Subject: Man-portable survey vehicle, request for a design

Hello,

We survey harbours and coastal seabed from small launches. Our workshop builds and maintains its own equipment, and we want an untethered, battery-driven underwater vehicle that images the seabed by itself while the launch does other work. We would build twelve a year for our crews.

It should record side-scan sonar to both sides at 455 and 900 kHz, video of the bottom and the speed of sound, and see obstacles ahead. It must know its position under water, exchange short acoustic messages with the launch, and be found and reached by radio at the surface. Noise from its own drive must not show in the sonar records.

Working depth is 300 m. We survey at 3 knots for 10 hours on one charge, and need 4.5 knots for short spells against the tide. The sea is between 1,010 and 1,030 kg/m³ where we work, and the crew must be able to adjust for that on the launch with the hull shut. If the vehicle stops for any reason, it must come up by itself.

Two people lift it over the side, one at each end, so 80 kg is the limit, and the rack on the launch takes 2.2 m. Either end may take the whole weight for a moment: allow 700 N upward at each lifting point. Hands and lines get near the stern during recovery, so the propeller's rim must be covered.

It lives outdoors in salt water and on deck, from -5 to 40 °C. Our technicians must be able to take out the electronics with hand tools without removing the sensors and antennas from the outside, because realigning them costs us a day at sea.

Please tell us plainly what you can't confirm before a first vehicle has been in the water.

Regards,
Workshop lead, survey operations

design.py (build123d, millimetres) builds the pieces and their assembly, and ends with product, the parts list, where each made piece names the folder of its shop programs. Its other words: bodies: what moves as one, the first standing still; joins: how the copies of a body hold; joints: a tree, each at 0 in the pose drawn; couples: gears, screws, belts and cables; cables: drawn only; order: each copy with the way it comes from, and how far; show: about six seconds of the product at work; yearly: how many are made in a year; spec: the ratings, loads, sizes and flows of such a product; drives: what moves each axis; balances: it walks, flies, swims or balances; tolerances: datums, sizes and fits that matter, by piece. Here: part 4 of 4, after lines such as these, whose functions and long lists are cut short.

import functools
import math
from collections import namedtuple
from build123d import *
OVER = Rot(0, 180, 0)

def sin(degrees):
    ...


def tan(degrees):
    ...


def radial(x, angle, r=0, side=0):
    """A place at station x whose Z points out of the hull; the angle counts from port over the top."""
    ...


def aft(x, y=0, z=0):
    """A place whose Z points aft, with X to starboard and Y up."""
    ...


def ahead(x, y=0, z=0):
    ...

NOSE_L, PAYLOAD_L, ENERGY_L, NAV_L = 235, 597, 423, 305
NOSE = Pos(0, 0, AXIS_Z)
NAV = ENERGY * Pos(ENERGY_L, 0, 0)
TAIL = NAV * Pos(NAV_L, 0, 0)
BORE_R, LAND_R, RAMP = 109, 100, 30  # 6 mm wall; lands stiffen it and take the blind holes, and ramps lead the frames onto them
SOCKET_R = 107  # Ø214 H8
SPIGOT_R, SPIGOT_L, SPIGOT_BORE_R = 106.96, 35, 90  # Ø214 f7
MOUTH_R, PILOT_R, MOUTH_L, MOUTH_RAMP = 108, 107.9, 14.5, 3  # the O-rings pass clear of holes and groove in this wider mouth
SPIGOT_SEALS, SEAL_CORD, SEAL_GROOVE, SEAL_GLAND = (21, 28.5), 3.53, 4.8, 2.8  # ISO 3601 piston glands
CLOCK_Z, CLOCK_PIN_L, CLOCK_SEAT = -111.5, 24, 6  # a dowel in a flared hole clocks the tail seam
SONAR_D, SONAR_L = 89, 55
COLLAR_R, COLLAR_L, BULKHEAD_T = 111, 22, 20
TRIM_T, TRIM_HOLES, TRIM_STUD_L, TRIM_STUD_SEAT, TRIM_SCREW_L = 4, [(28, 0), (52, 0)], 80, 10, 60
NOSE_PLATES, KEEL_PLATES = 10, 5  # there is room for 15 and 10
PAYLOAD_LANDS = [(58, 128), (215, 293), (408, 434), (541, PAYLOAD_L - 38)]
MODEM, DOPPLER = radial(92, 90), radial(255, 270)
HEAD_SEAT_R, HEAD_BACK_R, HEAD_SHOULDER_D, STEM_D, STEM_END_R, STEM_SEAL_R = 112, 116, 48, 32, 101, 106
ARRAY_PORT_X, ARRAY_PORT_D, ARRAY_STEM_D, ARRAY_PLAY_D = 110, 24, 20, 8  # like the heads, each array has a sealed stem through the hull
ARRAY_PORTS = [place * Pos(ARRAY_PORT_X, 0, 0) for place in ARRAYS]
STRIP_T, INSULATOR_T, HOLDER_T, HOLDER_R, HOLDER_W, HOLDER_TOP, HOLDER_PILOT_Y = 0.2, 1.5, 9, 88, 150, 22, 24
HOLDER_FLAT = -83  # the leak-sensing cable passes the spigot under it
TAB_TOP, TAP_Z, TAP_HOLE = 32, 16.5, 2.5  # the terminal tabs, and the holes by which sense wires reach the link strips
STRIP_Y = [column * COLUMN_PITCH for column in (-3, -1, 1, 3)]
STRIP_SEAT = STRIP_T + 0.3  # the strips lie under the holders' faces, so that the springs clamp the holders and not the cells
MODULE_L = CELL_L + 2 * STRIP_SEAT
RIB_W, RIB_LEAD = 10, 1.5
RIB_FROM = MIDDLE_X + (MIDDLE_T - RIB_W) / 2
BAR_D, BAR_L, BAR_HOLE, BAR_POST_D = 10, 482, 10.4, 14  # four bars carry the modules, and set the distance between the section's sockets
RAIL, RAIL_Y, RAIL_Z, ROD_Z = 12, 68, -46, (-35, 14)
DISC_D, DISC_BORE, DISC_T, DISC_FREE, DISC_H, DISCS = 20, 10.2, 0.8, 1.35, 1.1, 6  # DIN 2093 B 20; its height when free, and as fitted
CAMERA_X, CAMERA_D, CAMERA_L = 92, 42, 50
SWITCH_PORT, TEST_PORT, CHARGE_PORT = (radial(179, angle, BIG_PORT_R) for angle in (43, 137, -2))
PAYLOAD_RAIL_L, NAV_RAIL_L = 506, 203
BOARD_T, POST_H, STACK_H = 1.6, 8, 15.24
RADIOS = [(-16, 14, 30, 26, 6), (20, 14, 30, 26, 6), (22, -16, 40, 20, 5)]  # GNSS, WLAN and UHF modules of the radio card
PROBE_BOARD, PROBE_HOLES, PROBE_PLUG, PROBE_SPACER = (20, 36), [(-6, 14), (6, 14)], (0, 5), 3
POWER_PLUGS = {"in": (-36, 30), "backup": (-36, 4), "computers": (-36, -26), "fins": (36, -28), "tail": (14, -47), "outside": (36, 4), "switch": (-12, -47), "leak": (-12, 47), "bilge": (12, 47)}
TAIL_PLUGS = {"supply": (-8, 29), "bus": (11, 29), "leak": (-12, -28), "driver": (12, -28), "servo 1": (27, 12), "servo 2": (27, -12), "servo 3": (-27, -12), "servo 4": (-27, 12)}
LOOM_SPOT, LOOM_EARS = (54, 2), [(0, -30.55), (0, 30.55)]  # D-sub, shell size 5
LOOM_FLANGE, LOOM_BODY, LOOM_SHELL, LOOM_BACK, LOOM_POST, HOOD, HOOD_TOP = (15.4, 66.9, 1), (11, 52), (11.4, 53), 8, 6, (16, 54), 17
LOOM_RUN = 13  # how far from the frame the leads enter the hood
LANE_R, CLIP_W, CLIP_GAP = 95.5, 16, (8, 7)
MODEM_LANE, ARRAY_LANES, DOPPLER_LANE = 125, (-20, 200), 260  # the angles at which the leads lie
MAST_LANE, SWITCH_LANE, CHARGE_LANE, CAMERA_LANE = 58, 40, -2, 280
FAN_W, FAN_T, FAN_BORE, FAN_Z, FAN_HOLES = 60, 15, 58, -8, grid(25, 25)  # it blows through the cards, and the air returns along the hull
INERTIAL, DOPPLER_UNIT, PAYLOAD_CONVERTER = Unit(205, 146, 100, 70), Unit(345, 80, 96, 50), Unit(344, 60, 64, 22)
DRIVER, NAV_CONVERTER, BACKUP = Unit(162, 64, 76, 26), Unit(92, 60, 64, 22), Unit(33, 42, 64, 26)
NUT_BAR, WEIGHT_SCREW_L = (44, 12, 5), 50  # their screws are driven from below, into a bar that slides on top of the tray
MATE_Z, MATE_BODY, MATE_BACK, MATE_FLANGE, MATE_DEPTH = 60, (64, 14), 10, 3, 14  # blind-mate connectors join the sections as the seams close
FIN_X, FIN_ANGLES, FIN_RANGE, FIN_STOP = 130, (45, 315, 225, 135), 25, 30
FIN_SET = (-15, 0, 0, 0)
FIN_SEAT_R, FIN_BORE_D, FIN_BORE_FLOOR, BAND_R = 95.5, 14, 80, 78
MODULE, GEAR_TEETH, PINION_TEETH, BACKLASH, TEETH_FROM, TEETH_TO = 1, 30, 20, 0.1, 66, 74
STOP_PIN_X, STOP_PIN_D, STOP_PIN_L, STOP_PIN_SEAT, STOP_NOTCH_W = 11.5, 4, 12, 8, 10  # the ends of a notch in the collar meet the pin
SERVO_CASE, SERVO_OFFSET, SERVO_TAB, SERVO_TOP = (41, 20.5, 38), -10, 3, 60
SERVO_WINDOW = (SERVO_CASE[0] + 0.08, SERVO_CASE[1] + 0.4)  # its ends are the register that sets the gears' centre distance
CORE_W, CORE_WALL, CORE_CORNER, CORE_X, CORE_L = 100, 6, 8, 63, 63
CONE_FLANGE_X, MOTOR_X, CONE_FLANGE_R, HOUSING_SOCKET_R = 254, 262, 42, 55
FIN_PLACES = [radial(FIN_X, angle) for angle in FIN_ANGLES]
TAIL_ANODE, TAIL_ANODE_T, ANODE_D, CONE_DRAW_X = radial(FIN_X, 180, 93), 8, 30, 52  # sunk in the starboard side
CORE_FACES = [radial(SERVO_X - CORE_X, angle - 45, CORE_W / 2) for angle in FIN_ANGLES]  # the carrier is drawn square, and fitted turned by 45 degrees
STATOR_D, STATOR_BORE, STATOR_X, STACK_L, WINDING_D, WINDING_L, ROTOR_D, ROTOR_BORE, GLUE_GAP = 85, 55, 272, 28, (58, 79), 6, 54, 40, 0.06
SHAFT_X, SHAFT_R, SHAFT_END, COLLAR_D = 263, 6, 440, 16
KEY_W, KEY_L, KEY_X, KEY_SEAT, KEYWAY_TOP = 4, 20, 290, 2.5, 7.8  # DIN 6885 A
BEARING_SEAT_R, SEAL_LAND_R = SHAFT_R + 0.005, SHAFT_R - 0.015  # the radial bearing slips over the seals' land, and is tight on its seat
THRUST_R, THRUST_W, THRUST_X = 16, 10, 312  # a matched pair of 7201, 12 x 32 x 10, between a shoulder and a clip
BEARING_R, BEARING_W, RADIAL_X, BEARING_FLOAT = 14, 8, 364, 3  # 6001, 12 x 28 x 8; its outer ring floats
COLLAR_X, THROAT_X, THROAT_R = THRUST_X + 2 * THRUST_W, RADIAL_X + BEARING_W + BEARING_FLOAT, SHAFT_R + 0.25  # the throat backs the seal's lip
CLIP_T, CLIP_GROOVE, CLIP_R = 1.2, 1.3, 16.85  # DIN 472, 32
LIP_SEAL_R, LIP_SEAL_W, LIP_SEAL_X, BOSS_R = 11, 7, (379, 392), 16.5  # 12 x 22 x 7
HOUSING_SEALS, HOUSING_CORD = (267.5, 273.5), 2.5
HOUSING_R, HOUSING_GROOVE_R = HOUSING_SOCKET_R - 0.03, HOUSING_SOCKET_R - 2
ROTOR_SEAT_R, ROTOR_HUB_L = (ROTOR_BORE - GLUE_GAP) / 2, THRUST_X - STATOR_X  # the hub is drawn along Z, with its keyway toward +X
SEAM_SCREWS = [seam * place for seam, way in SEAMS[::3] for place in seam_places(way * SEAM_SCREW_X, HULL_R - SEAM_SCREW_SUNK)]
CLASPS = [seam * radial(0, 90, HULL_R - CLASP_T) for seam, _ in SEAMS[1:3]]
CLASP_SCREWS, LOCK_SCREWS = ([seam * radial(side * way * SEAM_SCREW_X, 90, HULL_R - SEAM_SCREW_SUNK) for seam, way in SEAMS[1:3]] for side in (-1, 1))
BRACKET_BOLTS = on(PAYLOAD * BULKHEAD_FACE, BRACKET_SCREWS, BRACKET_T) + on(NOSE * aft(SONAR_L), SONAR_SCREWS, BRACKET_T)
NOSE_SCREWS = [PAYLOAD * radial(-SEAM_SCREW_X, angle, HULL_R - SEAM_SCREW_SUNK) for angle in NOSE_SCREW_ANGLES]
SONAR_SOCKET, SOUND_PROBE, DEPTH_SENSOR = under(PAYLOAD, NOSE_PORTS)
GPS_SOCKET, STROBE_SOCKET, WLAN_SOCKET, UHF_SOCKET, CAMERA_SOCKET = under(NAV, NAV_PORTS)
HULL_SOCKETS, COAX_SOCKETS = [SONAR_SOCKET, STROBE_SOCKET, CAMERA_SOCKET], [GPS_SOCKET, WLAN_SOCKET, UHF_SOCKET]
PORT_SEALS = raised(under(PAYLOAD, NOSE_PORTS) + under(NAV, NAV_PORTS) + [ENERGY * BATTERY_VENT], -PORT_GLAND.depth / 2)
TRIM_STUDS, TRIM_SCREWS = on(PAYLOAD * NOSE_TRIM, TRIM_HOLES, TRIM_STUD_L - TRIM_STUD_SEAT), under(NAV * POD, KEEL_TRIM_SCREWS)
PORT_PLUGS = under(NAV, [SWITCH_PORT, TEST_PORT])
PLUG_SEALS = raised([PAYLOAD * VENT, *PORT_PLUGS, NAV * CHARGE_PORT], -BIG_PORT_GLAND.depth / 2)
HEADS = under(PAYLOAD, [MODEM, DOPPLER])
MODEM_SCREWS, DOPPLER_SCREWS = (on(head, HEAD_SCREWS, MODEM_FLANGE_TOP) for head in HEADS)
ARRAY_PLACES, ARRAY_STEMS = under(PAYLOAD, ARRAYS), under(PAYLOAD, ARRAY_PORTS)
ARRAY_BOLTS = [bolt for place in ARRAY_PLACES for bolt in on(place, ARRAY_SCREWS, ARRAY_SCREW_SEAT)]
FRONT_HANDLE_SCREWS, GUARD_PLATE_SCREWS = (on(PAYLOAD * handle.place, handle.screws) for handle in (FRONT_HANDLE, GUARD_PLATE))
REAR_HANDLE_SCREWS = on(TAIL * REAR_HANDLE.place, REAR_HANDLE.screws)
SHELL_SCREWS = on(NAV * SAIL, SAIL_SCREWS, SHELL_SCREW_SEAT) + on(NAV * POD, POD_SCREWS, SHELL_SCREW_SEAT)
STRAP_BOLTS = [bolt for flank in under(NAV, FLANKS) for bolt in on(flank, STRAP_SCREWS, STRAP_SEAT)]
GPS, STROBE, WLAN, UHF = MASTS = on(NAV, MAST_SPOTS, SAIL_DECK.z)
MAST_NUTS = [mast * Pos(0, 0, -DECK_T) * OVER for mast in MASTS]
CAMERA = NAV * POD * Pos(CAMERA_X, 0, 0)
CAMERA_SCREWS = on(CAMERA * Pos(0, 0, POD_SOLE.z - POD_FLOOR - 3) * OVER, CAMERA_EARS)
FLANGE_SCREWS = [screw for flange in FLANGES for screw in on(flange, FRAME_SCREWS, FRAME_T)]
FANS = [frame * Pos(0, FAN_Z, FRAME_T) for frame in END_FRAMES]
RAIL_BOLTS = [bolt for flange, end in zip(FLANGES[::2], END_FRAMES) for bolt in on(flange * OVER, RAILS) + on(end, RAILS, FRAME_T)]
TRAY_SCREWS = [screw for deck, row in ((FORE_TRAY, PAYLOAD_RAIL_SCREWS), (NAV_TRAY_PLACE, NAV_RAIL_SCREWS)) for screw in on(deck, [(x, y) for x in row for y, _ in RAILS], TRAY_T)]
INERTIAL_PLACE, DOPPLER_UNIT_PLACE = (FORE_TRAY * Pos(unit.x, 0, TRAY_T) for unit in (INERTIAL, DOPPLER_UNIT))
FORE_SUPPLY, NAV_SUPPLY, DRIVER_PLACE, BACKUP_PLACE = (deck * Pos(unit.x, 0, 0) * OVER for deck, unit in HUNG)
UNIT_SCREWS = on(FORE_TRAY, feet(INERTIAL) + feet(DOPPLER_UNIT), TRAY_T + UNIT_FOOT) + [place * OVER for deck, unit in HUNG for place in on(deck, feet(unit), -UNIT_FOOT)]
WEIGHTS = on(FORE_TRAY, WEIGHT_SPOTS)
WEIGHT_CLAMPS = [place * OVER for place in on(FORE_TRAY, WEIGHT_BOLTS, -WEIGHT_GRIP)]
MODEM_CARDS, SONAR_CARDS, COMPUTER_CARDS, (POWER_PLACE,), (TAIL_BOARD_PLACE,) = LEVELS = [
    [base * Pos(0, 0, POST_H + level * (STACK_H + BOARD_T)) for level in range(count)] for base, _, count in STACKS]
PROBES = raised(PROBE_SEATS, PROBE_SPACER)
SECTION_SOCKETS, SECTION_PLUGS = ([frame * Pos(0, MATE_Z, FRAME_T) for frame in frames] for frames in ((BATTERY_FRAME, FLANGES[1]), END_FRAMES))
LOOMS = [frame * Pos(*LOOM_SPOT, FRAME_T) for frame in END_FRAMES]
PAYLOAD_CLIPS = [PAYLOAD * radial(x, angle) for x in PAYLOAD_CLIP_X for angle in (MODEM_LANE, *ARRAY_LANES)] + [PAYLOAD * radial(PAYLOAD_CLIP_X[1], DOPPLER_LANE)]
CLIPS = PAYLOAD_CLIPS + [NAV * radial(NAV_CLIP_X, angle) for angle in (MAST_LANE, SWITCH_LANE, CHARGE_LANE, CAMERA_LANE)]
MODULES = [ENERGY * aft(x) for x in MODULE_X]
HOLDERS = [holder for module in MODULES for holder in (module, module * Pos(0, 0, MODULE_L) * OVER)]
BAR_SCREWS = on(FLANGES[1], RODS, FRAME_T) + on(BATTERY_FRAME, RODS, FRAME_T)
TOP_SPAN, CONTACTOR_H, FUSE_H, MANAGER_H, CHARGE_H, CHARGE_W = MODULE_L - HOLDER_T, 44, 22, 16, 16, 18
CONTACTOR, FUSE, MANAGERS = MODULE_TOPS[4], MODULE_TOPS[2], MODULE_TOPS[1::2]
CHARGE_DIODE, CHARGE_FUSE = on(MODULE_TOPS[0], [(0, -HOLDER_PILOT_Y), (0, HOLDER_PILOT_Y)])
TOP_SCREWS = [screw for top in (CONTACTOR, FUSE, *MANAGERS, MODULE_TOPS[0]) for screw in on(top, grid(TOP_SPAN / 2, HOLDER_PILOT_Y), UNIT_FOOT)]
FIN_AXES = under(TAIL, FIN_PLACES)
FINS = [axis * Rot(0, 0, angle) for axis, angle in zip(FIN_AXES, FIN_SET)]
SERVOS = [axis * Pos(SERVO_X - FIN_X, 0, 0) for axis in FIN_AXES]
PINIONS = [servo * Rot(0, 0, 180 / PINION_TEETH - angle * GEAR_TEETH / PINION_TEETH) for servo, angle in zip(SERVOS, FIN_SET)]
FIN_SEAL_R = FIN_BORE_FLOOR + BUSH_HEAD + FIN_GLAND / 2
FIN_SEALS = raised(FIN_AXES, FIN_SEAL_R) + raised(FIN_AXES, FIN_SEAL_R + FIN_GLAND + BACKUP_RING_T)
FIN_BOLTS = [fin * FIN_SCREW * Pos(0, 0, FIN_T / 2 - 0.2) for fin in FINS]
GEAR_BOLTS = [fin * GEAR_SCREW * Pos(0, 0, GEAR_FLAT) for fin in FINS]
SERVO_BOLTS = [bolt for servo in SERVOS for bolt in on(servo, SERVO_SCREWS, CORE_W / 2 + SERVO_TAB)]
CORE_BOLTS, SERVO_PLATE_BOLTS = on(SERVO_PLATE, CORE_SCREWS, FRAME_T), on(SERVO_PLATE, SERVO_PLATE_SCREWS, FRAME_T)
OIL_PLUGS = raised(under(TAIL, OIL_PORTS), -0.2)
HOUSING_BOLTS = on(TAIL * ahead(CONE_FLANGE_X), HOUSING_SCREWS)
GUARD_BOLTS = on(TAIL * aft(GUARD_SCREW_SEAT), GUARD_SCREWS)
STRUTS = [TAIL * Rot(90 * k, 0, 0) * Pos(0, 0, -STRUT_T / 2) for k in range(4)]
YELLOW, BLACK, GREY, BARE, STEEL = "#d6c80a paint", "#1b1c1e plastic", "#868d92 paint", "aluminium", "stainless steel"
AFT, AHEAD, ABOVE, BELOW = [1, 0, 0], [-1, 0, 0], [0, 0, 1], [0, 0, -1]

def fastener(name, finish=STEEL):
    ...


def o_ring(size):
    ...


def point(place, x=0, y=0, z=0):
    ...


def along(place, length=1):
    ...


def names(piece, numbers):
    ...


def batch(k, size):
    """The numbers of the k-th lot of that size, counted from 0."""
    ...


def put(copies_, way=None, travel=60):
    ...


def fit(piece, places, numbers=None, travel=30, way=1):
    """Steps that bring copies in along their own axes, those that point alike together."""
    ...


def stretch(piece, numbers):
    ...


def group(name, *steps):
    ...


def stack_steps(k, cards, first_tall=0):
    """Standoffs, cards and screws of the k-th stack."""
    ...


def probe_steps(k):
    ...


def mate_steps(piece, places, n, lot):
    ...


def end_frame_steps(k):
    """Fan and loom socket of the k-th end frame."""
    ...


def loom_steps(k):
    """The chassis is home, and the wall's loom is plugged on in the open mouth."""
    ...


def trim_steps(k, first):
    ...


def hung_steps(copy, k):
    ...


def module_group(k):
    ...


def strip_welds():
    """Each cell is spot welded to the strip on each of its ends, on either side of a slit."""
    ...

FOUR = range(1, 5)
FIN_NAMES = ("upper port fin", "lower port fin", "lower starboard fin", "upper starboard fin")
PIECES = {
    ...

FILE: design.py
    # O-rings have their size as fitted; those of seams, housing and stems are ordered 2 % smaller and stretched on
    "Seam O-ring": o_ring("208x3.53"), "Housing O-ring": o_ring("106x2.5"), "Stem O-ring": o_ring("29x2"), "Array O-ring": o_ring("17x2"),
    "Plug O-ring": o_ring("20x2"), "Port O-ring": o_ring("13x1.5"), "Fin O-ring": o_ring("9.5x2.5"),
    # Threads and countersinks are masked bare, and wet screws go in with zinc jointing paste. The seam screws bond the outer tubes to bulkhead and cone, which carry
    # the anodes; the energy tube reaches each neighbour through clasp screw, clasp and bonding screw
    "Seam screw": fastener("ISO10642 M5x16", YELLOW), "Nose screw, thread lock": fastener("ISO10642 M4x12", YELLOW),
    "Clasp screw, thread lock": fastener("ISO10642 M4x10", YELLOW), "Bonding screw": fastener("ISO10642 M4x10", YELLOW),
    "Modem screw, thread lock": fastener("ISO10642 M5x20", "black paint"), "Fin screw, thread lock": fastener("ISO10642 M4x10", "black paint"),
    "Doppler screw, thread lock": fastener("ISO4762 M5x20"), "Array screw, thread lock": fastener("ISO4762 M5x20", "black paint"),
    "Sail and pod screw, thread lock": fastener("ISO4762 M5x16"), "Rail screw, thread lock": fastener("ISO4762 M6x16"), "Bar screw, thread lock": fastener("ISO4762 M6x16"),
    "Flange screw": fastener("ISO4762 M4x12"), "Tray screw, thread lock": fastener("ISO4762 M4x12"), "Servo plate screw": fastener("ISO4762 M4x12"),
    "Housing screw, thread lock": fastener("ISO4762 M4x16"), "Guard screw, thread lock": fastener("ISO4762 M4x20"),
    "Front handle screw, thread lock": fastener("ISO7380 M6x25"), "Rear handle screw": fastener("ISO7380 M5x16"), "Guard plate screw": fastener("ISO7380 M5x12"),
    "Weight screw, nylon patch": fastener(f"ISO4762 M5x{WEIGHT_SCREW_L}"), "Bracket screw, thread lock": fastener("ISO7380 M5x10"),
    "Unit screw, nylon patch": fastener("ISO7380 M3x6"), "Board screw": fastener("ISO7380 M3x6"), "Connector screw": fastener("ISO7380 M3x6"), "Carrier screw": fastener("ISO7380 M3x10"),
    "Probe screw": fastener("ISO7380 M3x8"), "Pinion screw, thread lock": fastener("ISO7380 M3x8"), "Servo screw, thread lock": fastener("ISO7380 M3x8"),
    "Camera screw": fastener("TAPPING 2.9x9.5"), "Holder screw": fastener("TAPPING 2.9x9.5"), "Fan screw, nylon patch": fastener("ISO7380 M3x20"),
    "Loom screw, nylon patch": fastener("ISO7380 M3x5"), "Strap screw, nylon patch": fastener("ISO10642 M4x10"),
    "Gear cross screw, thread lock": fastener("ISO4762 M3x16"), "Oil plug, thread sealant": fastener("ISO4026 M4x5"),
    "Clocking pin": fastener(f"ISO2338 3x{CLOCK_PIN_L}"), "Inertial dowel": fastener("ISO2338 3x8"), "Stop pin": fastener(f"ISO2338 {STOP_PIN_D}x{STOP_PIN_L}"), "Drive pin": fastener("ISO2338 3x24"),
    "Trim stud, thread lock": fastener(f"ROD M6x{TRIM_STUD_L}"), "Trim screw": fastener(f"ISO10642 M6x{TRIM_SCREW_L}"), "Trim nut": fastener("ISO7040 M6"),
    "Bearing nut, thread lock": fastener("ISO4035 M12x1"), "Propeller nut": fastener("ISO7040 M8"), "Mast nut, thread lock": fastener("ISO4035 M10"),
}

ORDER = [
    *[module_group(k) for k in range(len(MODULES))],
    group("battery", put("Flange frame-2"), put(names("Tie bar", FOUR), AHEAD, 30), fit("Bar screw, thread lock", BAR_SCREWS, FOUR),
          [put(copy, AHEAD, BAR_L) for k, sheet in enumerate([*names("Insulator", (1, 2, 3)), "Middle frame-1", *names("Insulator", (4, 5))], 1) for copy in (sheet, f"@module {k}")],
          put("Insulator-6", AHEAD, 110), put(names("Bar washer", FOUR), AHEAD, 110), [put(names("Battery spring", batch(k, 4)), AHEAD, 110) for k in range(DISCS)],
          put(names("Bar washer", batch(1, 4)), AHEAD, 110), put(names("Spacer tube", FOUR), AHEAD, 110), put("Battery frame-1", AHEAD, 30),
          fit("Bar screw, thread lock", BAR_SCREWS, batch(1, 4)), put(["Contactor-1", "Main fuse-1", "Charge diode-1", "Charge fuse-1", *names("Battery manager", (1, 2, 3))], ABOVE),
          fit("Holder screw", TOP_SCREWS), probe_steps(1), mate_steps("Section socket", SECTION_SOCKETS, 1, 0), mate_steps("Section socket", SECTION_SOCKETS, 2, 1)),
    group("payload chassis", put("Flange frame-1"), probe_steps(0), put(names("Payload rail", (1, 2)), AFT), put("End frame-1", AFT), fit("Rail screw, thread lock", RAIL_BOLTS, FOUR), end_frame_steps(0)),
    group("payload tray", put("Payload tray-1"), put(names("Inertial dowel", (1, 2)), ABOVE, 15), put(names("Trim weight", range(1, len(WEIGHTS) + 1)), BELOW),
          fit("Nut bar", WEIGHTS), fit("Weight screw, nylon patch", WEIGHT_CLAMPS, travel=60), put(["Inertial unit-1", "Doppler electronics-1"], ABOVE), fit("Unit screw, nylon patch", UNIT_SCREWS, range(1, 9)),
          hung_steps("Payload converter-1", 2), stack_steps(0, ["Modem card-1"]), stack_steps(1, ["Sonar transceiver-1", "Sonar processor-1"])),
    group("obstacle sonar", put("Obstacle sonar-1"), put(names("Sonar bracket", (1, 2)), AFT), fit("Bracket screw, thread lock", BRACKET_BOLTS, batch(1, 4), 20)),
    group("bulkhead", put("Front bulkhead-1"), stretch("Seam O-ring", (1, 2)), fit("Port O-ring", PORT_SEALS, (1, 2, 3)), fit("Trim stud, thread lock", TRIM_STUDS),
          put(["Hull connector-1", "Sound velocity probe-1", "Depth sensor-1", "Emergency pinger-1", "Anode-1"], AHEAD, 20), put("@obstacle sonar", AHEAD, 100), fit("Bracket screw, thread lock", BRACKET_BOLTS, FOUR, 20),
          put("@payload chassis", AFT), fit("Flange screw", FLANGE_SCREWS, FOUR), put("@payload tray", ABOVE, 200), fit("Tray screw, thread lock", TRAY_SCREWS, range(1, 9)),
          mate_steps("Section plug", SECTION_PLUGS, 1, 2)),
    group("modem", put("Modem transducer-1"), stretch("Stem O-ring", [1])),
    group("doppler", put("Doppler head-1"), stretch("Stem O-ring", [2])),
    *[group(f"array {n}", put(f"Side-scan array-{n}"), stretch("Array O-ring", [n])) for n in (1, 2)],

    group("payload section", put("Payload tube-1"), fit("Cable clip", CLIPS, range(1, len(PAYLOAD_CLIPS) + 1), 20, -1),
          fit("Array carrier", ARRAY_PLACES), [put(f"@array {n}", along(place), 40) for n, place in enumerate(ARRAY_PLACES, 1)], fit("Array screw, thread lock", ARRAY_BOLTS),
          put("Modem collar-1", ABOVE), put("@modem", ABOVE), fit("Modem screw, thread lock", MODEM_SCREWS),  # the loom is plugged to the stems and clipped while the tube is bare
          put("Doppler fairing-1", BELOW), put("@doppler", BELOW), fit("Doppler screw, thread lock", DOPPLER_SCREWS), put("Modem guard plate-1", ABOVE), fit("Guard plate screw", GUARD_PLATE_SCREWS),
          put("@bulkhead", AHEAD, PAYLOAD_L), fit("Seam screw", SEAM_SCREWS, batch(0, 8)), loom_steps(0)),
    group("keel pod", put("Keel pod-1"), put("Camera-1", ABOVE, 80), fit("Camera screw", CAMERA_SCREWS), fit("Trim screw", TRIM_SCREWS, travel=TRIM_SCREW_L), trim_steps(1, NOSE_PLATES + 1)),
    group("sail", put("Sail-1"), put(names("Sail strap", (1, 2)), AHEAD, 40), put("Sail nose-1", AHEAD, 40), fit("Strap screw, nylon patch", STRAP_BOLTS, travel=20),
          put(["Satellite antenna-1", "Strobe-1", "WLAN antenna-1", "UHF antenna-1"], ABOVE, 20), fit("Mast nut, thread lock", MAST_NUTS, travel=100)),
    group("switch plug", put("Port plug-1"), put("Magnetic switch-1", along(PORT_PLUGS[0], -1), 15)),
    group("navigation section", put("Navigation tube-1"), fit("Cable clip", CLIPS, range(len(PAYLOAD_CLIPS) + 1, len(CLIPS) + 1), 20, -1),
          fit("Port O-ring", PORT_SEALS, range(4, 9)), fit("Hull connector", HULL_SOCKETS, (2, 3)), fit("Antenna connector", COAX_SOCKETS),
          fit("Plug O-ring", PLUG_SEALS, (2, 3, 4)), put("@switch plug", along(PORT_PLUGS[0]), 30), fit("Port plug", PORT_PLUGS, [2]), put("Charge socket-1", along(PLUG_SEALS[3]), 30),
          put("@sail", ABOVE), put("@keel pod", BELOW), fit("Sail and pod screw, thread lock", SHELL_SCREWS, travel=100)),  # their leads are plugged on while they stand off the hull
    group("shaft", put("Propeller shaft-1"), put(["Radial bearing inner ring-1", "Radial bearing outer ring-1"], AFT, 80),
          [put([f"Thrust bearing inner ring-{n}", f"Thrust bearing outer ring-{n}"], AHEAD, 80) for n in (2, 1)], put("Rotor key-1", ABOVE, 10)),
    group("rotor", put("Rotor hub-1"), put("Motor rotor-1", AHEAD, 40)),
    group("drive cartridge", put("Shaft housing-1"), put("@shaft", AHEAD, 190), put("Circlip-1", AHEAD, 80), put("Propulsion motor-1", AHEAD), put("@rotor", AHEAD),
          put("Shaft seal-1", AFT, 70), put("Seal spacer-1", AFT, 70), put("Shaft seal-2", AFT, 70), fit("Oil plug, thread sealant", OIL_PLUGS, travel=10),
          put("Drive pin-1", ABOVE, 30), put("Bearing shim-1", AHEAD, 30), put("Bearing nut, thread lock-1", AHEAD, 30), stretch("Housing O-ring", (1, 2))),
    group("servo cartridge", put("Servo carrier-1"), [put([f"Fin servo-{n}", f"Servo output-{n}"], along(SERVOS[n - 1]), 40) for n in FOUR], fit("Servo screw, thread lock", SERVO_BOLTS), fit("Pinion", PINIONS),
          fit("Pinion washer", PINIONS), fit("Pinion screw, thread lock", PINIONS), put("Servo plate-1", AHEAD), put(names("Grommet", (1, 2, 3)), AHEAD, 15), fit("Carrier screw", CORE_BOLTS), stack_steps(4, ["Tail board-1"]), probe_steps(3)),
    group("navigation chassis", put("Flange frame-3"), probe_steps(2), put(names("Navigation rail", (1, 2)), AHEAD), put("End frame-2", AHEAD),
          fit("Rail screw, thread lock", RAIL_BOLTS, batch(1, 4)), end_frame_steps(1)),
    group("navigation tray", put("Navigation tray-1"), hung_steps("Service converter-1", 3), hung_steps("Motor driver-1", 4), hung_steps("Backup battery-1", 5),
          stack_steps(2, ["Computer-1", "Computer-2", "Network switch-1", "Radio card-1"], 1), stack_steps(3, ["Power board-1"])),
    group("tail", put("Tail cone-1"), put("Clocking pin-1", AHEAD, 55), put("Tail anode-1", along(TAIL_ANODE), 20), stretch("Seam O-ring", (7, 8)),
          fit("Stop pin", FIN_AXES), fit("Inner bush", FIN_AXES, travel=40), fit("Fin O-ring", FIN_SEALS, FOUR),
          fit("Backup ring", FIN_AXES), fit("Fin O-ring", FIN_SEALS, batch(1, 4)), fit("Outer bush", FIN_AXES), fit("Fin shaft", FINS),
          [{"put": [f"{piece}-{n}"], "path": [along(FINS[n - 1], -25), [-200, 0, 0]]} for n in FOUR for piece in ("Thrust saddle", "Fin gear")], fit("Gear cross screw, thread lock", GEAR_BOLTS, travel=20),
          put("@drive cartridge", AFT, 140), fit("Housing screw, thread lock", HOUSING_BOLTS), put("@servo cartridge", AHEAD, 170), fit("Servo plate screw", SERVO_PLATE_BOLTS),
          put("@navigation chassis", AHEAD), fit("Flange screw", FLANGE_SCREWS, batch(2, 4)), put("@navigation tray", ABOVE, 200), fit("Tray screw, thread lock", TRAY_SCREWS, batch(2, 4)),
          mate_steps("Section plug", SECTION_PLUGS, 2, 3), put("Rear handle-1", along(REAR_HANDLE_SCREWS[0])), fit("Rear handle screw", REAR_HANDLE_SCREWS),
          put("@navigation section", AHEAD, NAV_L), fit("Seam screw", SEAM_SCREWS, batch(1, 8)), loom_steps(1)),
    group("guard", put("Guard hub-1"), fit("Guard strut", [strut * Rot(-90, 0, 0) for strut in STRUTS]), put("Guard ring-1", AFT)),
    put("Energy tube-1"), *fit("Clasp", CLASPS), *fit("Clasp screw, thread lock", CLASP_SCREWS), stretch("Seam O-ring", range(3, 7)),
    *fit("Port O-ring", PORT_SEALS, [9]), put("Battery vent-1", ABOVE, 20), put("@battery", AFT, BAR_L + 30), *fit("Flange screw", FLANGE_SCREWS, batch(1, 4)),
    put("@tail", AFT), put("@payload section", AHEAD), *fit("Plug O-ring", PLUG_SEALS, [1]), put("Relief valve-1", along(PLUG_SEALS[0]), 30),  # a draw tool or the vacuum shuts these seams
    {"put": names("Locking cord", (1, 2)), "in_place": "threaded"}, *fit("Bonding screw", LOCK_SCREWS), *trim_steps(0, 1),
    put("Nose fairing-1", AHEAD, NOSE_L), *fit("Nose screw, thread lock", NOSE_SCREWS), put("Front handle-1", ABOVE, 80), *fit("Front handle screw, thread lock", FRONT_HANDLE_SCREWS),
    *fit("Fin", FINS), *fit("Fin screw, thread lock", FIN_BOLTS), put("@guard", AFT, 80), *fit("Guard screw, thread lock", GUARD_BOLTS, travel=50),
    put("Propeller-1", AFT), put("Propeller washer-1", AFT, 30), put("Propeller nut-1", AFT, 30),
]

BEND, LEAD = 3.1, 3.6  # a cable's least bend radius, and its straight at a plug, in diameters
POWER_LEAD, PLUS, MINUS, SIGNAL, WET, SENSING = "orange rubber", "red rubber", "black rubber", "grey rubber", "black rubber", "yellow rubber"


class Plug(Location):
    """A place on a board, from which a lead first rises through its plug."""
    height = 8


def cable(d, finish, start, end, *corners):
    """Leaves and enters along the Z of two places; the corners between count from the nose on the hull's axis."""
    first, last = (place.position + place.z_axis.direction * (LEAD * d + Plug.height * isinstance(place, Plug)) for place in (start, end))
    line = [start.position, first, *[(NOSE * Pos(*corner)).position for corner in corners], last, end.position]
    ways = [(b - a).normalized() for a, b in zip(line, line[1:])]
    stations = [(line[0], ways[0])]
    for corner, before, after in zip(line[1:], ways, ways[1:]):
        run = BEND * d * tan(before.get_angle(after) / 2)
        stations += [(corner - before * run, before), (corner + after * run, after)] * (run > 0.01)
    stations.append((line[-1], ways[-1]))
    return {"d": d, "finish": finish, "through": [["hull", [round(v, 2) for v in at], [round(v, 4) for v in way]] for at, way in stations]}


def inner_end(unit):
    return unit * Pos(0, 0, -12) * OVER


def outer_end(connector):
    return connector * Pos(0, 0, 10)


def stem_end(place):
    return place * Pos(0, 0, STEM_END_R) * OVER


def fan_lead(fan, y):
    """From the side of a fan, through the window beside it."""
    way = y * fan.x_axis.direction.Y
    return fan * Pos(way * FAN_W / 2, 0, 9) * Rot(0, 90 * way, 0)


def socket(place, unit, y):
    return place * Pos(0, y, unit.height + 6)


def card_top(card, x, way):
    return card * Pos(x, 42 * way, BOARD_T + 10 - way)


def card_side(card, x, way):
    return card * Pos(x, 46 * way, BOARD_T + 4.5) * Rot(-90 * way, 0, 0)


def plug(board, spot, x=0):
    return board * Pos(spot[0] + x, spot[1], BOARD_T)


def power(name):
    return Plug(plug(POWER_PLACE, POWER_PLUGS[name]))


def tail(name):
    return Plug(plug(TAIL_BOARD_PLACE, TAIL_PLUGS[name]))


def tab(module, plus):
    return HOLDERS[2 * module + plus] * Pos(STRIP_Y[3], TAB_TOP, STRIP_SEAT - STRIP_T / 2) * Rot(-90, 0, 0)


def sense_loom(module):
    """From a manager's side to the outermost link strip of its own module, or of the one behind."""
    way, manager = (1, -1)[module % 2], MANAGERS[module // 2]
    tap = HOLDERS[2 * module + (way > 0)] * Pos(STRIP_Y[0], TAP_Z, STRIP_SEAT)
    lane = [in_hull(manager, MODULE_L - 14, 36, 5)] * (way > 0)
    return cable(2, SIGNAL, manager * Pos(16, 27 * way, 8) * Rot(-90 * way, 0, 0), tap, *lane, in_hull(tap, z=16))


def contactor(way, y, z):
    return CONTACTOR * Pos(way * (TOP_SPAN / 2 - 4), y, z - HOLDER_TOP) * Rot(0, 90 * way, 0)


def mate(connector, y):
    return connector * Pos(y * connector.x_axis.direction.Y, 0, -MATE_BACK) * OVER


def driver(y):
    return DRIVER_PLACE * Pos(-DRIVER.length / 2, y, 11) * Rot(0, -90, 0)


def fore_supply(y):
    return FORE_SUPPLY * Pos(PAYLOAD_CONVERTER.length / 2, y, 11) * Rot(0, 90, 0)


def hood_end(loom, way, x=0):
    """On top of a loom's plug or under it."""
    return loom * Pos(x, way * HOOD[1] / 2, LOOM_RUN) * Rot(-90 * way, 0, 0)


def hood_side(loom, y):
    return loom * Pos(HOOD[0] / 2, y, LOOM_RUN) * Rot(0, 90, 0)


def loom_back(loom, y, x=0):
    return loom * Pos(x, y, -LOOM_BACK) * OVER


def in_hull(place, x=0, y=0, z=0):
    return tuple((NOSE.inverse() * place * Pos(x, y, z)).position)


def lane(angle, *stations, side=0, out=0):
    """Corners of a lead that lies in the clips at this angle."""
    return [tuple(radial(x, angle, LANE_R + out, side).position) for x in stations]


# The cores of a lead are drawn as one, without their ties and the slack that lets a loom hang out of its tube's mouth or the sail stand off
CABLES = [
    # battery: three strings of two modules, each through its manager, all through the fuse to the contactor
    *[cable(4, PLUS, tab(2 * k, 0), tab(2 * k + 1, 1)) for k in range(3)],
    *[cable(4, MINUS, tab(2 * k + 1, 0), manager * Pos(-14, 21, MANAGER_H), in_hull(tab(2 * k + 1, 0), z=20.4)) for k, manager in enumerate(MANAGERS)],
    *[cable(4, PLUS, tab(2 * k, 1), FUSE * Pos(18 - 12 * k, -7, FUSE_H), in_hull(tab(2 * k, 1), z=26.4) if k else (1240, -42, 56)) for k in range(3)],
    cable(4, MINUS, MANAGERS[1] * Pos(14, 10, MANAGER_H), MANAGERS[0] * Pos(-14, 10, MANAGER_H)),
    *[cable(4, MINUS, manager * Pos(-8 * way, 10, MANAGER_H), contactor(way, 10, 52.4)) for manager, way in zip(MANAGERS[1:], (1, -1))],
    cable(5, PLUS, FUSE * Pos(-20, -4, FUSE_H), contactor(1, -4, 62)),
    *[sense_loom(k) for k in range(len(MODULES))],  # each branches to every strip of its module and to a thermistor; one branch is drawn
    # charge line: its plus core through the diode and its own fuse to the strings, its minus core to the managers
    cable(6, POWER_LEAD, mate(SECTION_SOCKETS[1], -26), CHARGE_DIODE * Pos(-5, -2, CHARGE_H), in_hull(CHARGE_DIODE, -5, -2, MATE_Z - HOLDER_TOP)),
    cable(4, PLUS, *[unit * Pos(0, way * CHARGE_W / 2, 9) * Rot(-90 * way, 0, 0) for unit, way in ((CHARGE_DIODE, 1), (CHARGE_FUSE, -1))]),
    cable(4, PLUS, CHARGE_FUSE * Pos(-16, -4, CHARGE_H), FUSE * Pos(18, 2, FUSE_H), (1200, 2, 52.4)),
    cable(4, MINUS, CHARGE_DIODE * Pos(-18, 5, CHARGE_H), MANAGERS[0] * Pos(14, -19, MANAGER_H)),
    # through the energy section, from bus terminals on the contactor's case, simplified; their bows give more than the modules can move
    cable(6, POWER_LEAD, contactor(-1, -12, MATE_Z), mate(SECTION_SOCKETS[0], -12), (885, -12, 74)),
    cable(7, POWER_LEAD, contactor(1, 13, MATE_Z), mate(SECTION_SOCKETS[1], 13), (1200, 13, 80)),
    cable(3, SIGNAL, contactor(1, -14, 62), mate(SECTION_SOCKETS[1], -14), (1060, -14, 66), (1220, -14, 80)),
    *[cable(d, SIGNAL, mate(SECTION_SOCKETS[0], y), mate(SECTION_SOCKETS[1], y)) for d, y in ((5, 23), (3, 29))],
    # 50 V bus
    cable(6, POWER_LEAD, fore_supply(-24), mate(SECTION_PLUGS[0], -12), (564, -24, -51), (564, -24, 40), (650, -22, 40), (700, -12, 60)),
    cable(5, POWER_LEAD, mate(SECTION_PLUGS[1], -17), socket(NAV_SUPPLY, NAV_CONVERTER, -10), (1378, -54.5, 60), (1378, -54.5, -80)),
    cable(7, POWER_LEAD, mate(SECTION_PLUGS[1], -8), socket(DRIVER_PLACE, DRIVER, 0), (1396, -54.5, 60), (1396, -54.5, -78), (1440, -22, -92)),
    # nose and payload section
    cable(6, WET, NOSE * aft(SONAR_L), outer_end(SONAR_SOCKET)),
    *[cable(4, SIGNAL, inner_end(unit), card_top(SONAR_CARDS[1], 20 - 12 * k, -1), (312, -26 - 8 * k, 58), (744 - 12 * k, -26 - 8 * k, 58))
      for k, unit in enumerate((DEPTH_SENSOR, SOUND_PROBE, SONAR_SOCKET))],
    cable(5, PLUS, fore_supply(24), socket(INERTIAL_PLACE, INERTIAL, 10), (564, 24, -51), (564, 24, 58)),
    cable(4, SIGNAL, socket(INERTIAL_PLACE, INERTIAL, 0), card_top(MODEM_CARDS[0], -8, 1), (328, 42, 54.4)),
    cable(4, SIGNAL, socket(INERTIAL_PLACE, INERTIAL, -10), socket(DOPPLER_UNIT_PLACE, DOPPLER_UNIT, 0), (479, -10, 66), (619, 0, 66)),
    cable(4, SIGNAL, socket(DOPPLER_UNIT_PLACE, DOPPLER_UNIT, -9), card_top(SONAR_CARDS[1], -8, 1), (716, 42, 34.4)),
    cable(5, SIGNAL, card_top(SONAR_CARDS[1], 8, 1), mate(SECTION_PLUGS[0], 20), (732, 42, 60)),
    cable(2, PLUS, fan_lead(FANS[0], -1), card_side(SONAR_CARDS[1], 24, -1), (793, -60, -8), (748, -60, -5.1)),
    # loom of the payload tube's wall, and on from its socket
    cable(5, SIGNAL, stem_end(HEADS[0]), hood_end(LOOMS[0], 1), *lane(MODEM_LANE, 420, 750), (797, 54, 66)),
    cable(6, SIGNAL, stem_end(HEADS[1]), hood_end(LOOMS[0], -1, 3), *lane(DOPPLER_LANE, 600, 710), (797, 14, -82), (797, 57, -58)),
    cable(3, SIGNAL, stem_end(ARRAY_STEMS[0]), hood_end(LOOMS[0], -1, -5), *lane(ARRAY_LANES[0], 400, 760), (794, -78, -30), (794, -50, -50), (797, 49, -50)),
    cable(3, SIGNAL, stem_end(ARRAY_STEMS[1]), hood_side(LOOMS[0], -18), *lane(ARRAY_LANES[1], 400, 760), (797, 84, -16)),
    cable(5, SIGNAL, loom_back(LOOMS[0], 10), card_top(MODEM_CARDS[0], 8, 1), (700, 58, 12), (390, 58, 12), (344, 42, 12)),
    cable(6, SIGNAL, loom_back(LOOMS[0], 20), socket(DOPPLER_UNIT_PLACE, DOPPLER_UNIT, 9), (700, 54, 42)),
    *[cable(3, SIGNAL, loom_back(LOOMS[0], y), card_side(SONAR_CARDS[0], x, 1)) for y, x in ((-22, 8), (-10, -8))],
    # leak line; a sensing cable lies on the floor of the energy section
    cable(3, SIGNAL, plug(PROBES[0], PROBE_PLUG), mate(SECTION_PLUGS[0], 8), (289.4, 52, -55), (540, 52, -55), (564, 44, -55), (564, 44, 68), (700, 8, 68)),
    cable(3, SENSING, mate(SECTION_SOCKETS[0], -28), HOLDERS[3] * Pos(0, HOLDER_FLAT, HOLDER_T / 2) * Rot(90, 0, 0), (845, -28, -60), (875, 0, -106.5), (1040, 0, -106.5),
          (1070, 0, -86.5), (1099, 0, -86.5), (1129, 0, -106.5), (1170, 0, -106.5)),
    cable(3, SIGNAL, plug(PROBES[1], PROBE_PLUG), SECTION_SOCKETS[1] * Pos(0, -MATE_BODY[1] / 2, 8) * Rot(90, 0, 0), (1309.4, 40, -55), (1298, 40, -30), (1302, 40, 34)),
    cable(3, SIGNAL, mate(SECTION_PLUGS[1], 20), power("leak"), (1350, 30, 70), (1458, 47, 60)),
    cable(3, SIGNAL, plug(PROBES[2], PROBE_PLUG), power("bilge"), (1505.6, 54, -76), (1505.6, 80, -54), (1505.6, 80, 4), (1482, 47, 8)),
    cable(3, SIGNAL, plug(PROBES[3], PROBE_PLUG), tail("leak"), (1590.6, 0, -65.5)),
    # navigation section
    cable(6, PLUS, socket(NAV_SUPPLY, NAV_CONVERTER, 10), power("in"), (1400, 54.5, -84), (1400, 54.5, 44), (1434, 30, 44)),
    cable(3, PLUS, socket(BACKUP_PLACE, BACKUP, 8), power("backup"), (1345, 54.5, -76), (1345, 54.5, 50), (1434, 4, 50)),
    cable(5, PLUS, power("computers"), card_top(COMPUTER_CARDS[3], 26, -1), (1434, -26, 53.1)),
    *[cable(4, SIGNAL, card_side(COMPUTER_CARDS[k], x, 1), card_side(COMPUTER_CARDS[k + 2], x, 1)) for k, x in enumerate((-10, 10))],
    cable(5, SIGNAL, mate(SECTION_PLUGS[1], 27), card_side(COMPUTER_CARDS[2], 0, 1), (1370, 64, 60)),
    cable(2, PLUS, fan_lead(FANS[1], 1), card_side(COMPUTER_CARDS[1], -14, 1), (1305, 60, -8), (1356, 60, -5.1)),
    # loom of the navigation tube's wall, and on from its socket
    cable(3, SIGNAL, inner_end(GPS_SOCKET), hood_end(LOOMS[1], 1, -6), (1301, -44, 72)),
    cable(4, SIGNAL, inner_end(STROBE_SOCKET), hood_end(LOOMS[1], 1, -2), *lane(MAST_LANE, 1368, 1301, side=2), (1301, -52, 60)),
    *[cable(3, SIGNAL, inner_end(connector), hood_end(LOOMS[1], 1, x), *lane(MAST_LANE, first, 1328, side=-2, out=out), (1301, -54 - x, 73 + x))
      for connector, x, first, out in ((WLAN_SOCKET, 2, 1385, -1.6), (UHF_SOCKET, 6, 1410, 1.6))],
    cable(3, SIGNAL, inner_end(NAV * SWITCH_PORT), hood_side(LOOMS[1], 22), *lane(SWITCH_LANE, 1390, 1301), (1301, -74, 24)),
    cable(6, POWER_LEAD, inner_end(NAV * CHARGE_PORT), hood_side(LOOMS[1], LANE_R * sin(CHARGE_LANE) - LOOM_SPOT[1]), (1400, -79.7, -2.8), *lane(CHARGE_LANE, 1365, 1301)),
    cable(4, SIGNAL, inner_end(CAMERA_SOCKET), hood_end(LOOMS[1], -1), (1378, -9, -88), *lane(CAMERA_LANE, 1360, 1301), (1301, -54, -62)),
    cable(2.5, PLUS, loom_back(LOOMS[1], 23.5), mate(SECTION_PLUGS[1], 0), (1333, 0, 45)),
    *[cable(3, SIGNAL, loom_back(LOOMS[1], 18.5, 3.4 * (1 - k)), COMPUTER_CARDS[3] * Pos(x, y, BOARD_T + height), (1336.5, -54 - 3.4 * (1 - k), 20.5),
            (1336.5, -54 - 3.4 * (1 - k), 48 - 3.5 * k), in_hull(COMPUTER_CARDS[3], x, y, 25.5 - 3.5 * k)) for k, (x, y, _, _, height) in enumerate(RADIOS)],
    cable(6, POWER_LEAD, loom_back(LOOMS[1], 2, 1), mate(SECTION_PLUGS[1], -26), (1345, -55, 4), (1345, -60, 48)),
    cable(4, SIGNAL, loom_back(LOOMS[1], -7), COMPUTER_CARDS[2] * Pos(42, -18, BOARD_T + 5) * Rot(0, 90, 0), (1360, -63, -5), (1426.4, -63, -5)),
    cable(2.5, SIGNAL, loom_back(LOOMS[1], -14), power("switch"), (1360, -63, -12), (1440, -63, -12)),
    cable(4, SIGNAL, loom_back(LOOMS[1], -21), power("outside"), (1360, -63, -19), (1450, -63, -19), (1472, -58, 5), (1506, 4, 5)),
    # sail and keel pod, which flood
    *[cable(3, WET, inner_end(unit), outer_end(connector)) for unit, connector in zip(MASTS, (GPS_SOCKET, STROBE_SOCKET, WLAN_SOCKET, UHF_SOCKET))],
    cable(4, WET, CAMERA * Pos(CAMERA_D / 2, 0, 138.7) * Rot(0, 90, 0), outer_end(CAMERA_SOCKET)),
    # tail
    cable(5, PLUS, power("fins"), tail("supply"), (1506, -28, 29), (1540, -28, 29), (1562, 8, 29)),
    cable(4, SIGNAL, power("tail"), tail("bus"), (1484, -47, 40), (1540, -40, 40), (1562, -11, 40)),
    cable(7, POWER_LEAD, driver(14), TAIL * ahead(STATOR_X - WINDING_L, 0, 34), (1545, 14, -51), (1560, 16, 70), (1600, -4, 71.5), (1630, -4, 71.5), (1670, -16, 62), (1740, -16, 56)),
    cable(3, SIGNAL, driver(26), TAIL * ahead(STATOR_X - WINDING_L, 10, 33), (1545, 26, -51), (1560, 28, 66), (1604, 7, 68), (1630, 7, 68), (1670, 16, 62), (1740, 16, 56)),
    cable(3, SIGNAL, driver(-20), tail("driver"), (1560, -20, -51)),
    *[cable(3, SIGNAL, servo * Pos(-22, way * SERVO_CASE[1] / 2, 57) * Rot(-90 * way, 0, 0), tail(f"servo {n}"), in_hull(servo, -22, 44.5 * way, 55), in_hull(servo, -74.4, 44.5 * way, 55))
      for n, (servo, way) in enumerate(zip(SERVOS, (-1, 1, -1, 1)), 1)],
]


def seam_fits(seam, way, socket):
    """What seals and guides at one seam."""
    lands = ((SPIGOT_SEALS[0], SOCKET_R, "H8", 0.8), (3, MOUTH_R, "H9", 1.6)) if socket else (
        (sum(SPIGOT_SEALS) / 2, SPIGOT_R, "js7", 0.8), (3, PILOT_R, "h9", 1.6), *((x, SOCKET_R - SEAL_GLAND, "h9", 0.8) for x in SPIGOT_SEALS))
    return [{"at": [seam + way * x, 0, r], "size": size, "ra": ra} for x, r, size, ra in lands]


def drawing(datums, *features):
    return {"general": "ISO 2768-mK", "datums": datums, "features": list(features)}


def tube_drawing(length, bores, *features):
    return drawing([[0, CLOCK_Z, 0], [SPIGOT_SEALS[0], 0, -SOCKET_R]], *seam_fits(0, 1, True), *seam_fits(length, -1, True), {"at": [length, CLOCK_Z, 0], "place": 0.2},
                   *[{"at": [x, -r, 0], "size": "H10"} for x, r in bores], *features)


product = {
    "name": "Man-portable autonomous underwater vehicle (AUV)",
    "yearly": 12,
    "pieces": PIECES,
    "bodies": {
        "hull": ["Energy tube-1"],
        **{name: [f"{piece}-{n}" for piece in ("Fin", "Fin shaft", "Fin screw, thread lock", "Fin gear", "Gear cross screw, thread lock")] for n, name in enumerate(FIN_NAMES, 1)},
        **{f"pinion {n}": [f"{piece}-{n}" for piece in ("Servo output", "Pinion", "Pinion washer", "Pinion screw, thread lock")] for n in FOUR},
        "propeller": ["Propeller-1", "Propeller shaft-1", "Drive pin-1", "Propeller washer-1", "Propeller nut-1", "Motor rotor-1", "Rotor hub-1", "Rotor key-1",
                      "Thrust bearing inner ring-1", "Thrust bearing inner ring-2", "Radial bearing inner ring-1", "Bearing shim-1", "Bearing nut, thread lock-1"],
    },
    "joins": [
        ["Clocking pin-1", "Tail cone-1", "press"], ["Propulsion motor-1", "Shaft housing-1", "glue"], ["Motor rotor-1", "Rotor hub-1", "glue"],
        *[[f"Inertial dowel-{n}", "Payload tray-1", "press"] for n in (1, 2)],
        *[[f"{piece}-{n}", "Tail cone-1", "press"] for piece in ("Stop pin", "Inner bush", "Outer bush") for n in FOUR],
        *[[f"Shaft seal-{n}", "Shaft housing-1", "press"] for n in (1, 2)],
        *[[f"Grommet-{n}", "Servo plate-1", "press"] for n in (1, 2, 3)],
        ["Drive pin-1", "Propeller shaft-1", "press"], ["Radial bearing inner ring-1", "Propeller shaft-1", "press"], ["Magnetic switch-1", "Port plug-1", "glue"],
        *[[f"Guard strut-{n}", other, "weld"] for n in FOUR for other in ("Guard hub-1", "Guard ring-1")],  # TIG fillets
        *[[f"Cable clip-{n}", "Payload tube-1" if n <= len(PAYLOAD_CLIPS) else "Navigation tube-1", "glue"] for n in range(1, len(CLIPS) + 1)],
        *strip_welds(),
    ],
    "joints": [
        *[{"name": name, "type": "hinge", "on": "hull", "moves": name, "at": point(axis, z=FIN_SEAT_R), "axis": along(axis), "range": [-FIN_RANGE - angle, FIN_RANGE - angle]}
          for name, axis, angle in zip(FIN_NAMES, FIN_AXES, FIN_SET)],
        *[{"name": f"pinion {n}", "type": "hinge", "on": "hull", "moves": f"pinion {n}", "at": point(servo, z=SERVO_TOP), "axis": along(servo)} for n, servo in enumerate(SERVOS, 1)],
        {"name": "propeller", "type": "hinge", "on": "hull", "moves": "propeller", "at": point(TAIL, RADIAL_X), "axis": AFT},
    ],
    "couples": [{"follows": f"pinion {n}", "drive": name, "ratio": -GEAR_TEETH / PINION_TEETH, "between": [f"Pinion-{n}", f"Fin gear-{n}"]} for n, name in enumerate(FIN_NAMES, 1)],
    "drives": [
        *[{"joint": name, "by": [f"Fin servo-{n}", f"Servo output-{n}"], "rated": 2.4, "peak": 5.5, "speed": 60} for n, name in enumerate(FIN_NAMES, 1)],
        {"joint": "propeller", "by": ["Propulsion motor-1", "Motor rotor-1"], "rated": 2.6, "peak": 5, "speed": 9000},
    ],
    "balances": True,
    # Supply rails
    #   50 V bus, 9 A at 5 knots and 24 A at most, fused at 30 A: 168 cells (14 in series, 12 in parallel, 2.1 kWh) > three battery managers > main fuse > contactor.
    #   Charge line, 58.8 V and 12 A: charge socket > blocking diode > 15 A fuse > the strings, ahead of the main fuse. The socket's pins are dead unless a charger feeds them.
    #   24 V, 6 A: payload converter > inertial unit, Doppler electronics, modem card, sonar cards and their fan, obstacle sonar, depth sensor and sound velocity probe.
    #   24 V, 16 A: service converter > power board > fuses: computer stack with fan and camera 2.5 A, backup charger 0.75 A, and by the drive relay the fins 12 A (4 A rated, 9.6 A peak).
    #   11.1 V, 0.5 A: backup battery > power board > radio card and strobe, whenever the switch is on and the service converter is not.
    #   The bus, Ethernet and the leak line cross each end of the energy section in one blind-mate connector; the aft one also takes the charge and coil lines.
    #   The units in the wall of the payload tube and of the navigation tube reach their chassis through one loom plug each.
    # Drives and sensors
    #   Propulsion motor: motor driver, 10 A rated and 19 A peak, by a 7 mm phase cable and a 3 mm cable for Hall sensors and thermistor; the driver hangs on the tail board's RS-485 line.
    #   Fin servos with their encoders: tail board, a 3 A fuse and a 3 mm lead each. Neither they nor the motor have a brake.
    #   Side-scan arrays: sonar transceiver. Modem transducer: modem card. Doppler head: Doppler electronics. Nose sensors: sonar processor.
    #   Antennas: radio card, a coaxial lead each. Camera: network switch. Four leak probes and the sensing cable: the power board's leak line.
    # Stop circuit
    #   One pole of the magnetic switch feeds the contactor's coil from the main battery, so that it always starts and stops the vehicle; the other turns on the backup.
    #   The drive relay stays in only while the computer's heartbeat comes; it feeds the fins and the motor driver's safe-torque-off input. Without it the vehicle floats up, and radio and strobe go on.
    #   A leak wets a probe before 0.3 litres are in, against a reserve of 0.7 kg; the computer then climbs under power, and stops at the surface.
    "cables": CABLES,
    "order": ORDER,
    "show": [
        {"move": {"propeller": 540, FIN_NAMES[0]: -FIN_SET[0]}, "seconds": 1, "steady": True},
        *[{"move": {"propeller": 540 * (k + 2), **{name: FIN_RANGE * way - angle for name, way, angle in zip(FIN_NAMES, ways, FIN_SET)}}, "seconds": 1, "steady": True}
          for k, ways in enumerate([(-1, -1, 1, 1), (1, -1, -1, 1), (-1, 1, 1, -1), (1, 1, -1, -1), (0, 0, 0, 0)])],
    ],

    "tolerances": {  # seats of seals and bearings, the walls that set its mass, and the lengths on which connectors and gears depend
        "Payload tube": tube_drawing(PAYLOAD_L, [(PAYLOAD_LANDS[0][1] - 2, LAND_R), *[(end + 40, BORE_R) for _, end in PAYLOAD_LANDS[:-1]]],
                                     *[{"at": point(place, d / 2, 0, STEM_SEAL_R), "size": "H8", "position": 0.2, "ra": 0.8}
                                       for places, d in (((MODEM, DOPPLER), STEM_D), (ARRAY_PORTS, ARRAY_STEM_D)) for place in places]),
        "Navigation tube": tube_drawing(NAV_L, [(NAV_L / 3, LAND_R)]),
        "Energy tube": drawing([[0, CLOCK_Z, 0], [-sum(SPIGOT_SEALS) / 2, 0, SPIGOT_R]], *seam_fits(0, -1, False), *seam_fits(ENERGY_L, 1, False),
                               {"at": [ENERGY_L, CLOCK_Z, 0], "place": 0.2}, {"at": [ENERGY_L / 2, 0, -BORE_R], "size": "H10"}, {"at": [RIB_FROM + RIB_W / 2, 0, -SPIGOT_BORE_R], "size": "H10"}),
        "Front bulkhead": drawing([[0, 1.5 - COLLAR_R, 0], [sum(SPIGOT_SEALS) / 2, 0, SPIGOT_R]], *seam_fits(0, 1, False)),
        "Tail cone": drawing([[0, CLOCK_Z, 0], [-sum(SPIGOT_SEALS) / 2, 0, SPIGOT_R]], *seam_fits(0, -1, False), {"at": [HOUSING_SEALS[0], 0, HOUSING_SOCKET_R], "size": "H8", "ra": 0.8},
                             {"at": [CORE_X, 0, BAND_R + 6], "place": 0.03}, *[{"at": point(place, FIN_BORE_D / 2, 0, FIN_SEAL_R), "size": "H7", "position": 0.06, "ra": 0.8} for place in FIN_PLACES]),
        "Servo carrier": drawing([[0, 0, (CORE_W - CORE_WALL) / 2]], *[{"at": point(face, SERVO_OFFSET + way * SERVO_WINDOW[0] / 2, 0, -CORE_WALL / 2), "place": 0.03} for face in CORE_FACES for way in (-1, 1)]),
        "Shaft housing": drawing([point(radial(MOTOR_X, 45, HOUSING_R - 5)), [THRUST_X + THRUST_W, 0, THRUST_R]],
                                 {"at": [sum(HOUSING_SEALS) / 2, 0, HOUSING_R], "size": "js7"}, *[{"at": [x, 0, HOUSING_GROOVE_R], "size": "h9", "ra": 0.8} for x in HOUSING_SEALS],
                                 {"at": [STATOR_X, 0, STATOR_D / 2], "size": "H7", "position": 0.05}, {"at": [THRUST_X + THRUST_W, 0, THRUST_R], "size": "H7", "ra": 0.8},
                                 {"at": [THRUST_X - CLIP_GROOVE, 0, (THRUST_R + CLIP_R) / 2], "place": 0.04}, {"at": [COLLAR_X, 0, THRUST_R - 0.8], "place": 0.04},
                                 {"at": [RADIAL_X, 0, BEARING_R], "size": "H7", "position": 0.03, "ra": 0.8}, {"at": [LIP_SEAL_X[1] + 2, 0, LIP_SEAL_R], "size": "H8", "position": 0.05}),
        "Propeller shaft": {"general": "ISO 2768-mK", "features": [{"at": [x, 0, -r], "size": "js6", "ra": 0.4} for x, r in (
            (KEY_X, SEAL_LAND_R), (THRUST_X + THRUST_W, SHAFT_R), (RADIAL_X + BEARING_W / 2, BEARING_SEAT_R), (LIP_SEAL_X[1], SEAL_LAND_R))]},
        "Rotor hub": {"general": "ISO 2768-mK", "features": [{"at": [-SHAFT_R, 0, STACK_L / 2], "size": "H7"}, {"at": [ROTOR_SEAT_R, 0, STACK_L / 2], "size": "js7", "position": 0.05}]},
        "Tie bar": drawing([[BAR_D / 2 - 1, 0, 0]], {"at": [BAR_D / 2 - 1, 0, BAR_L], "place": 0.3}),
        **{rail: drawing([[0, RAIL / 2 - 1, 0]], {"at": [length, RAIL / 2 - 1, 0], "place": 0.3}) for rail, length in (("Payload rail", PAYLOAD_RAIL_L), ("Navigation rail", NAV_RAIL_L))},
    },
    "spec": {"size": [2000, None, None], "grams": 70000, "depth_m": 300, "volts": 50.4, "watts": 210, "run_hours": 10, "ip": 68, "use": "sea water, outdoor", "celsius": [-5, 40],
             "loads": [{"on": handle, "newtons": 700, "way": ABOVE} for handle in ("Front handle-1", "Rear handle-1")]},
}
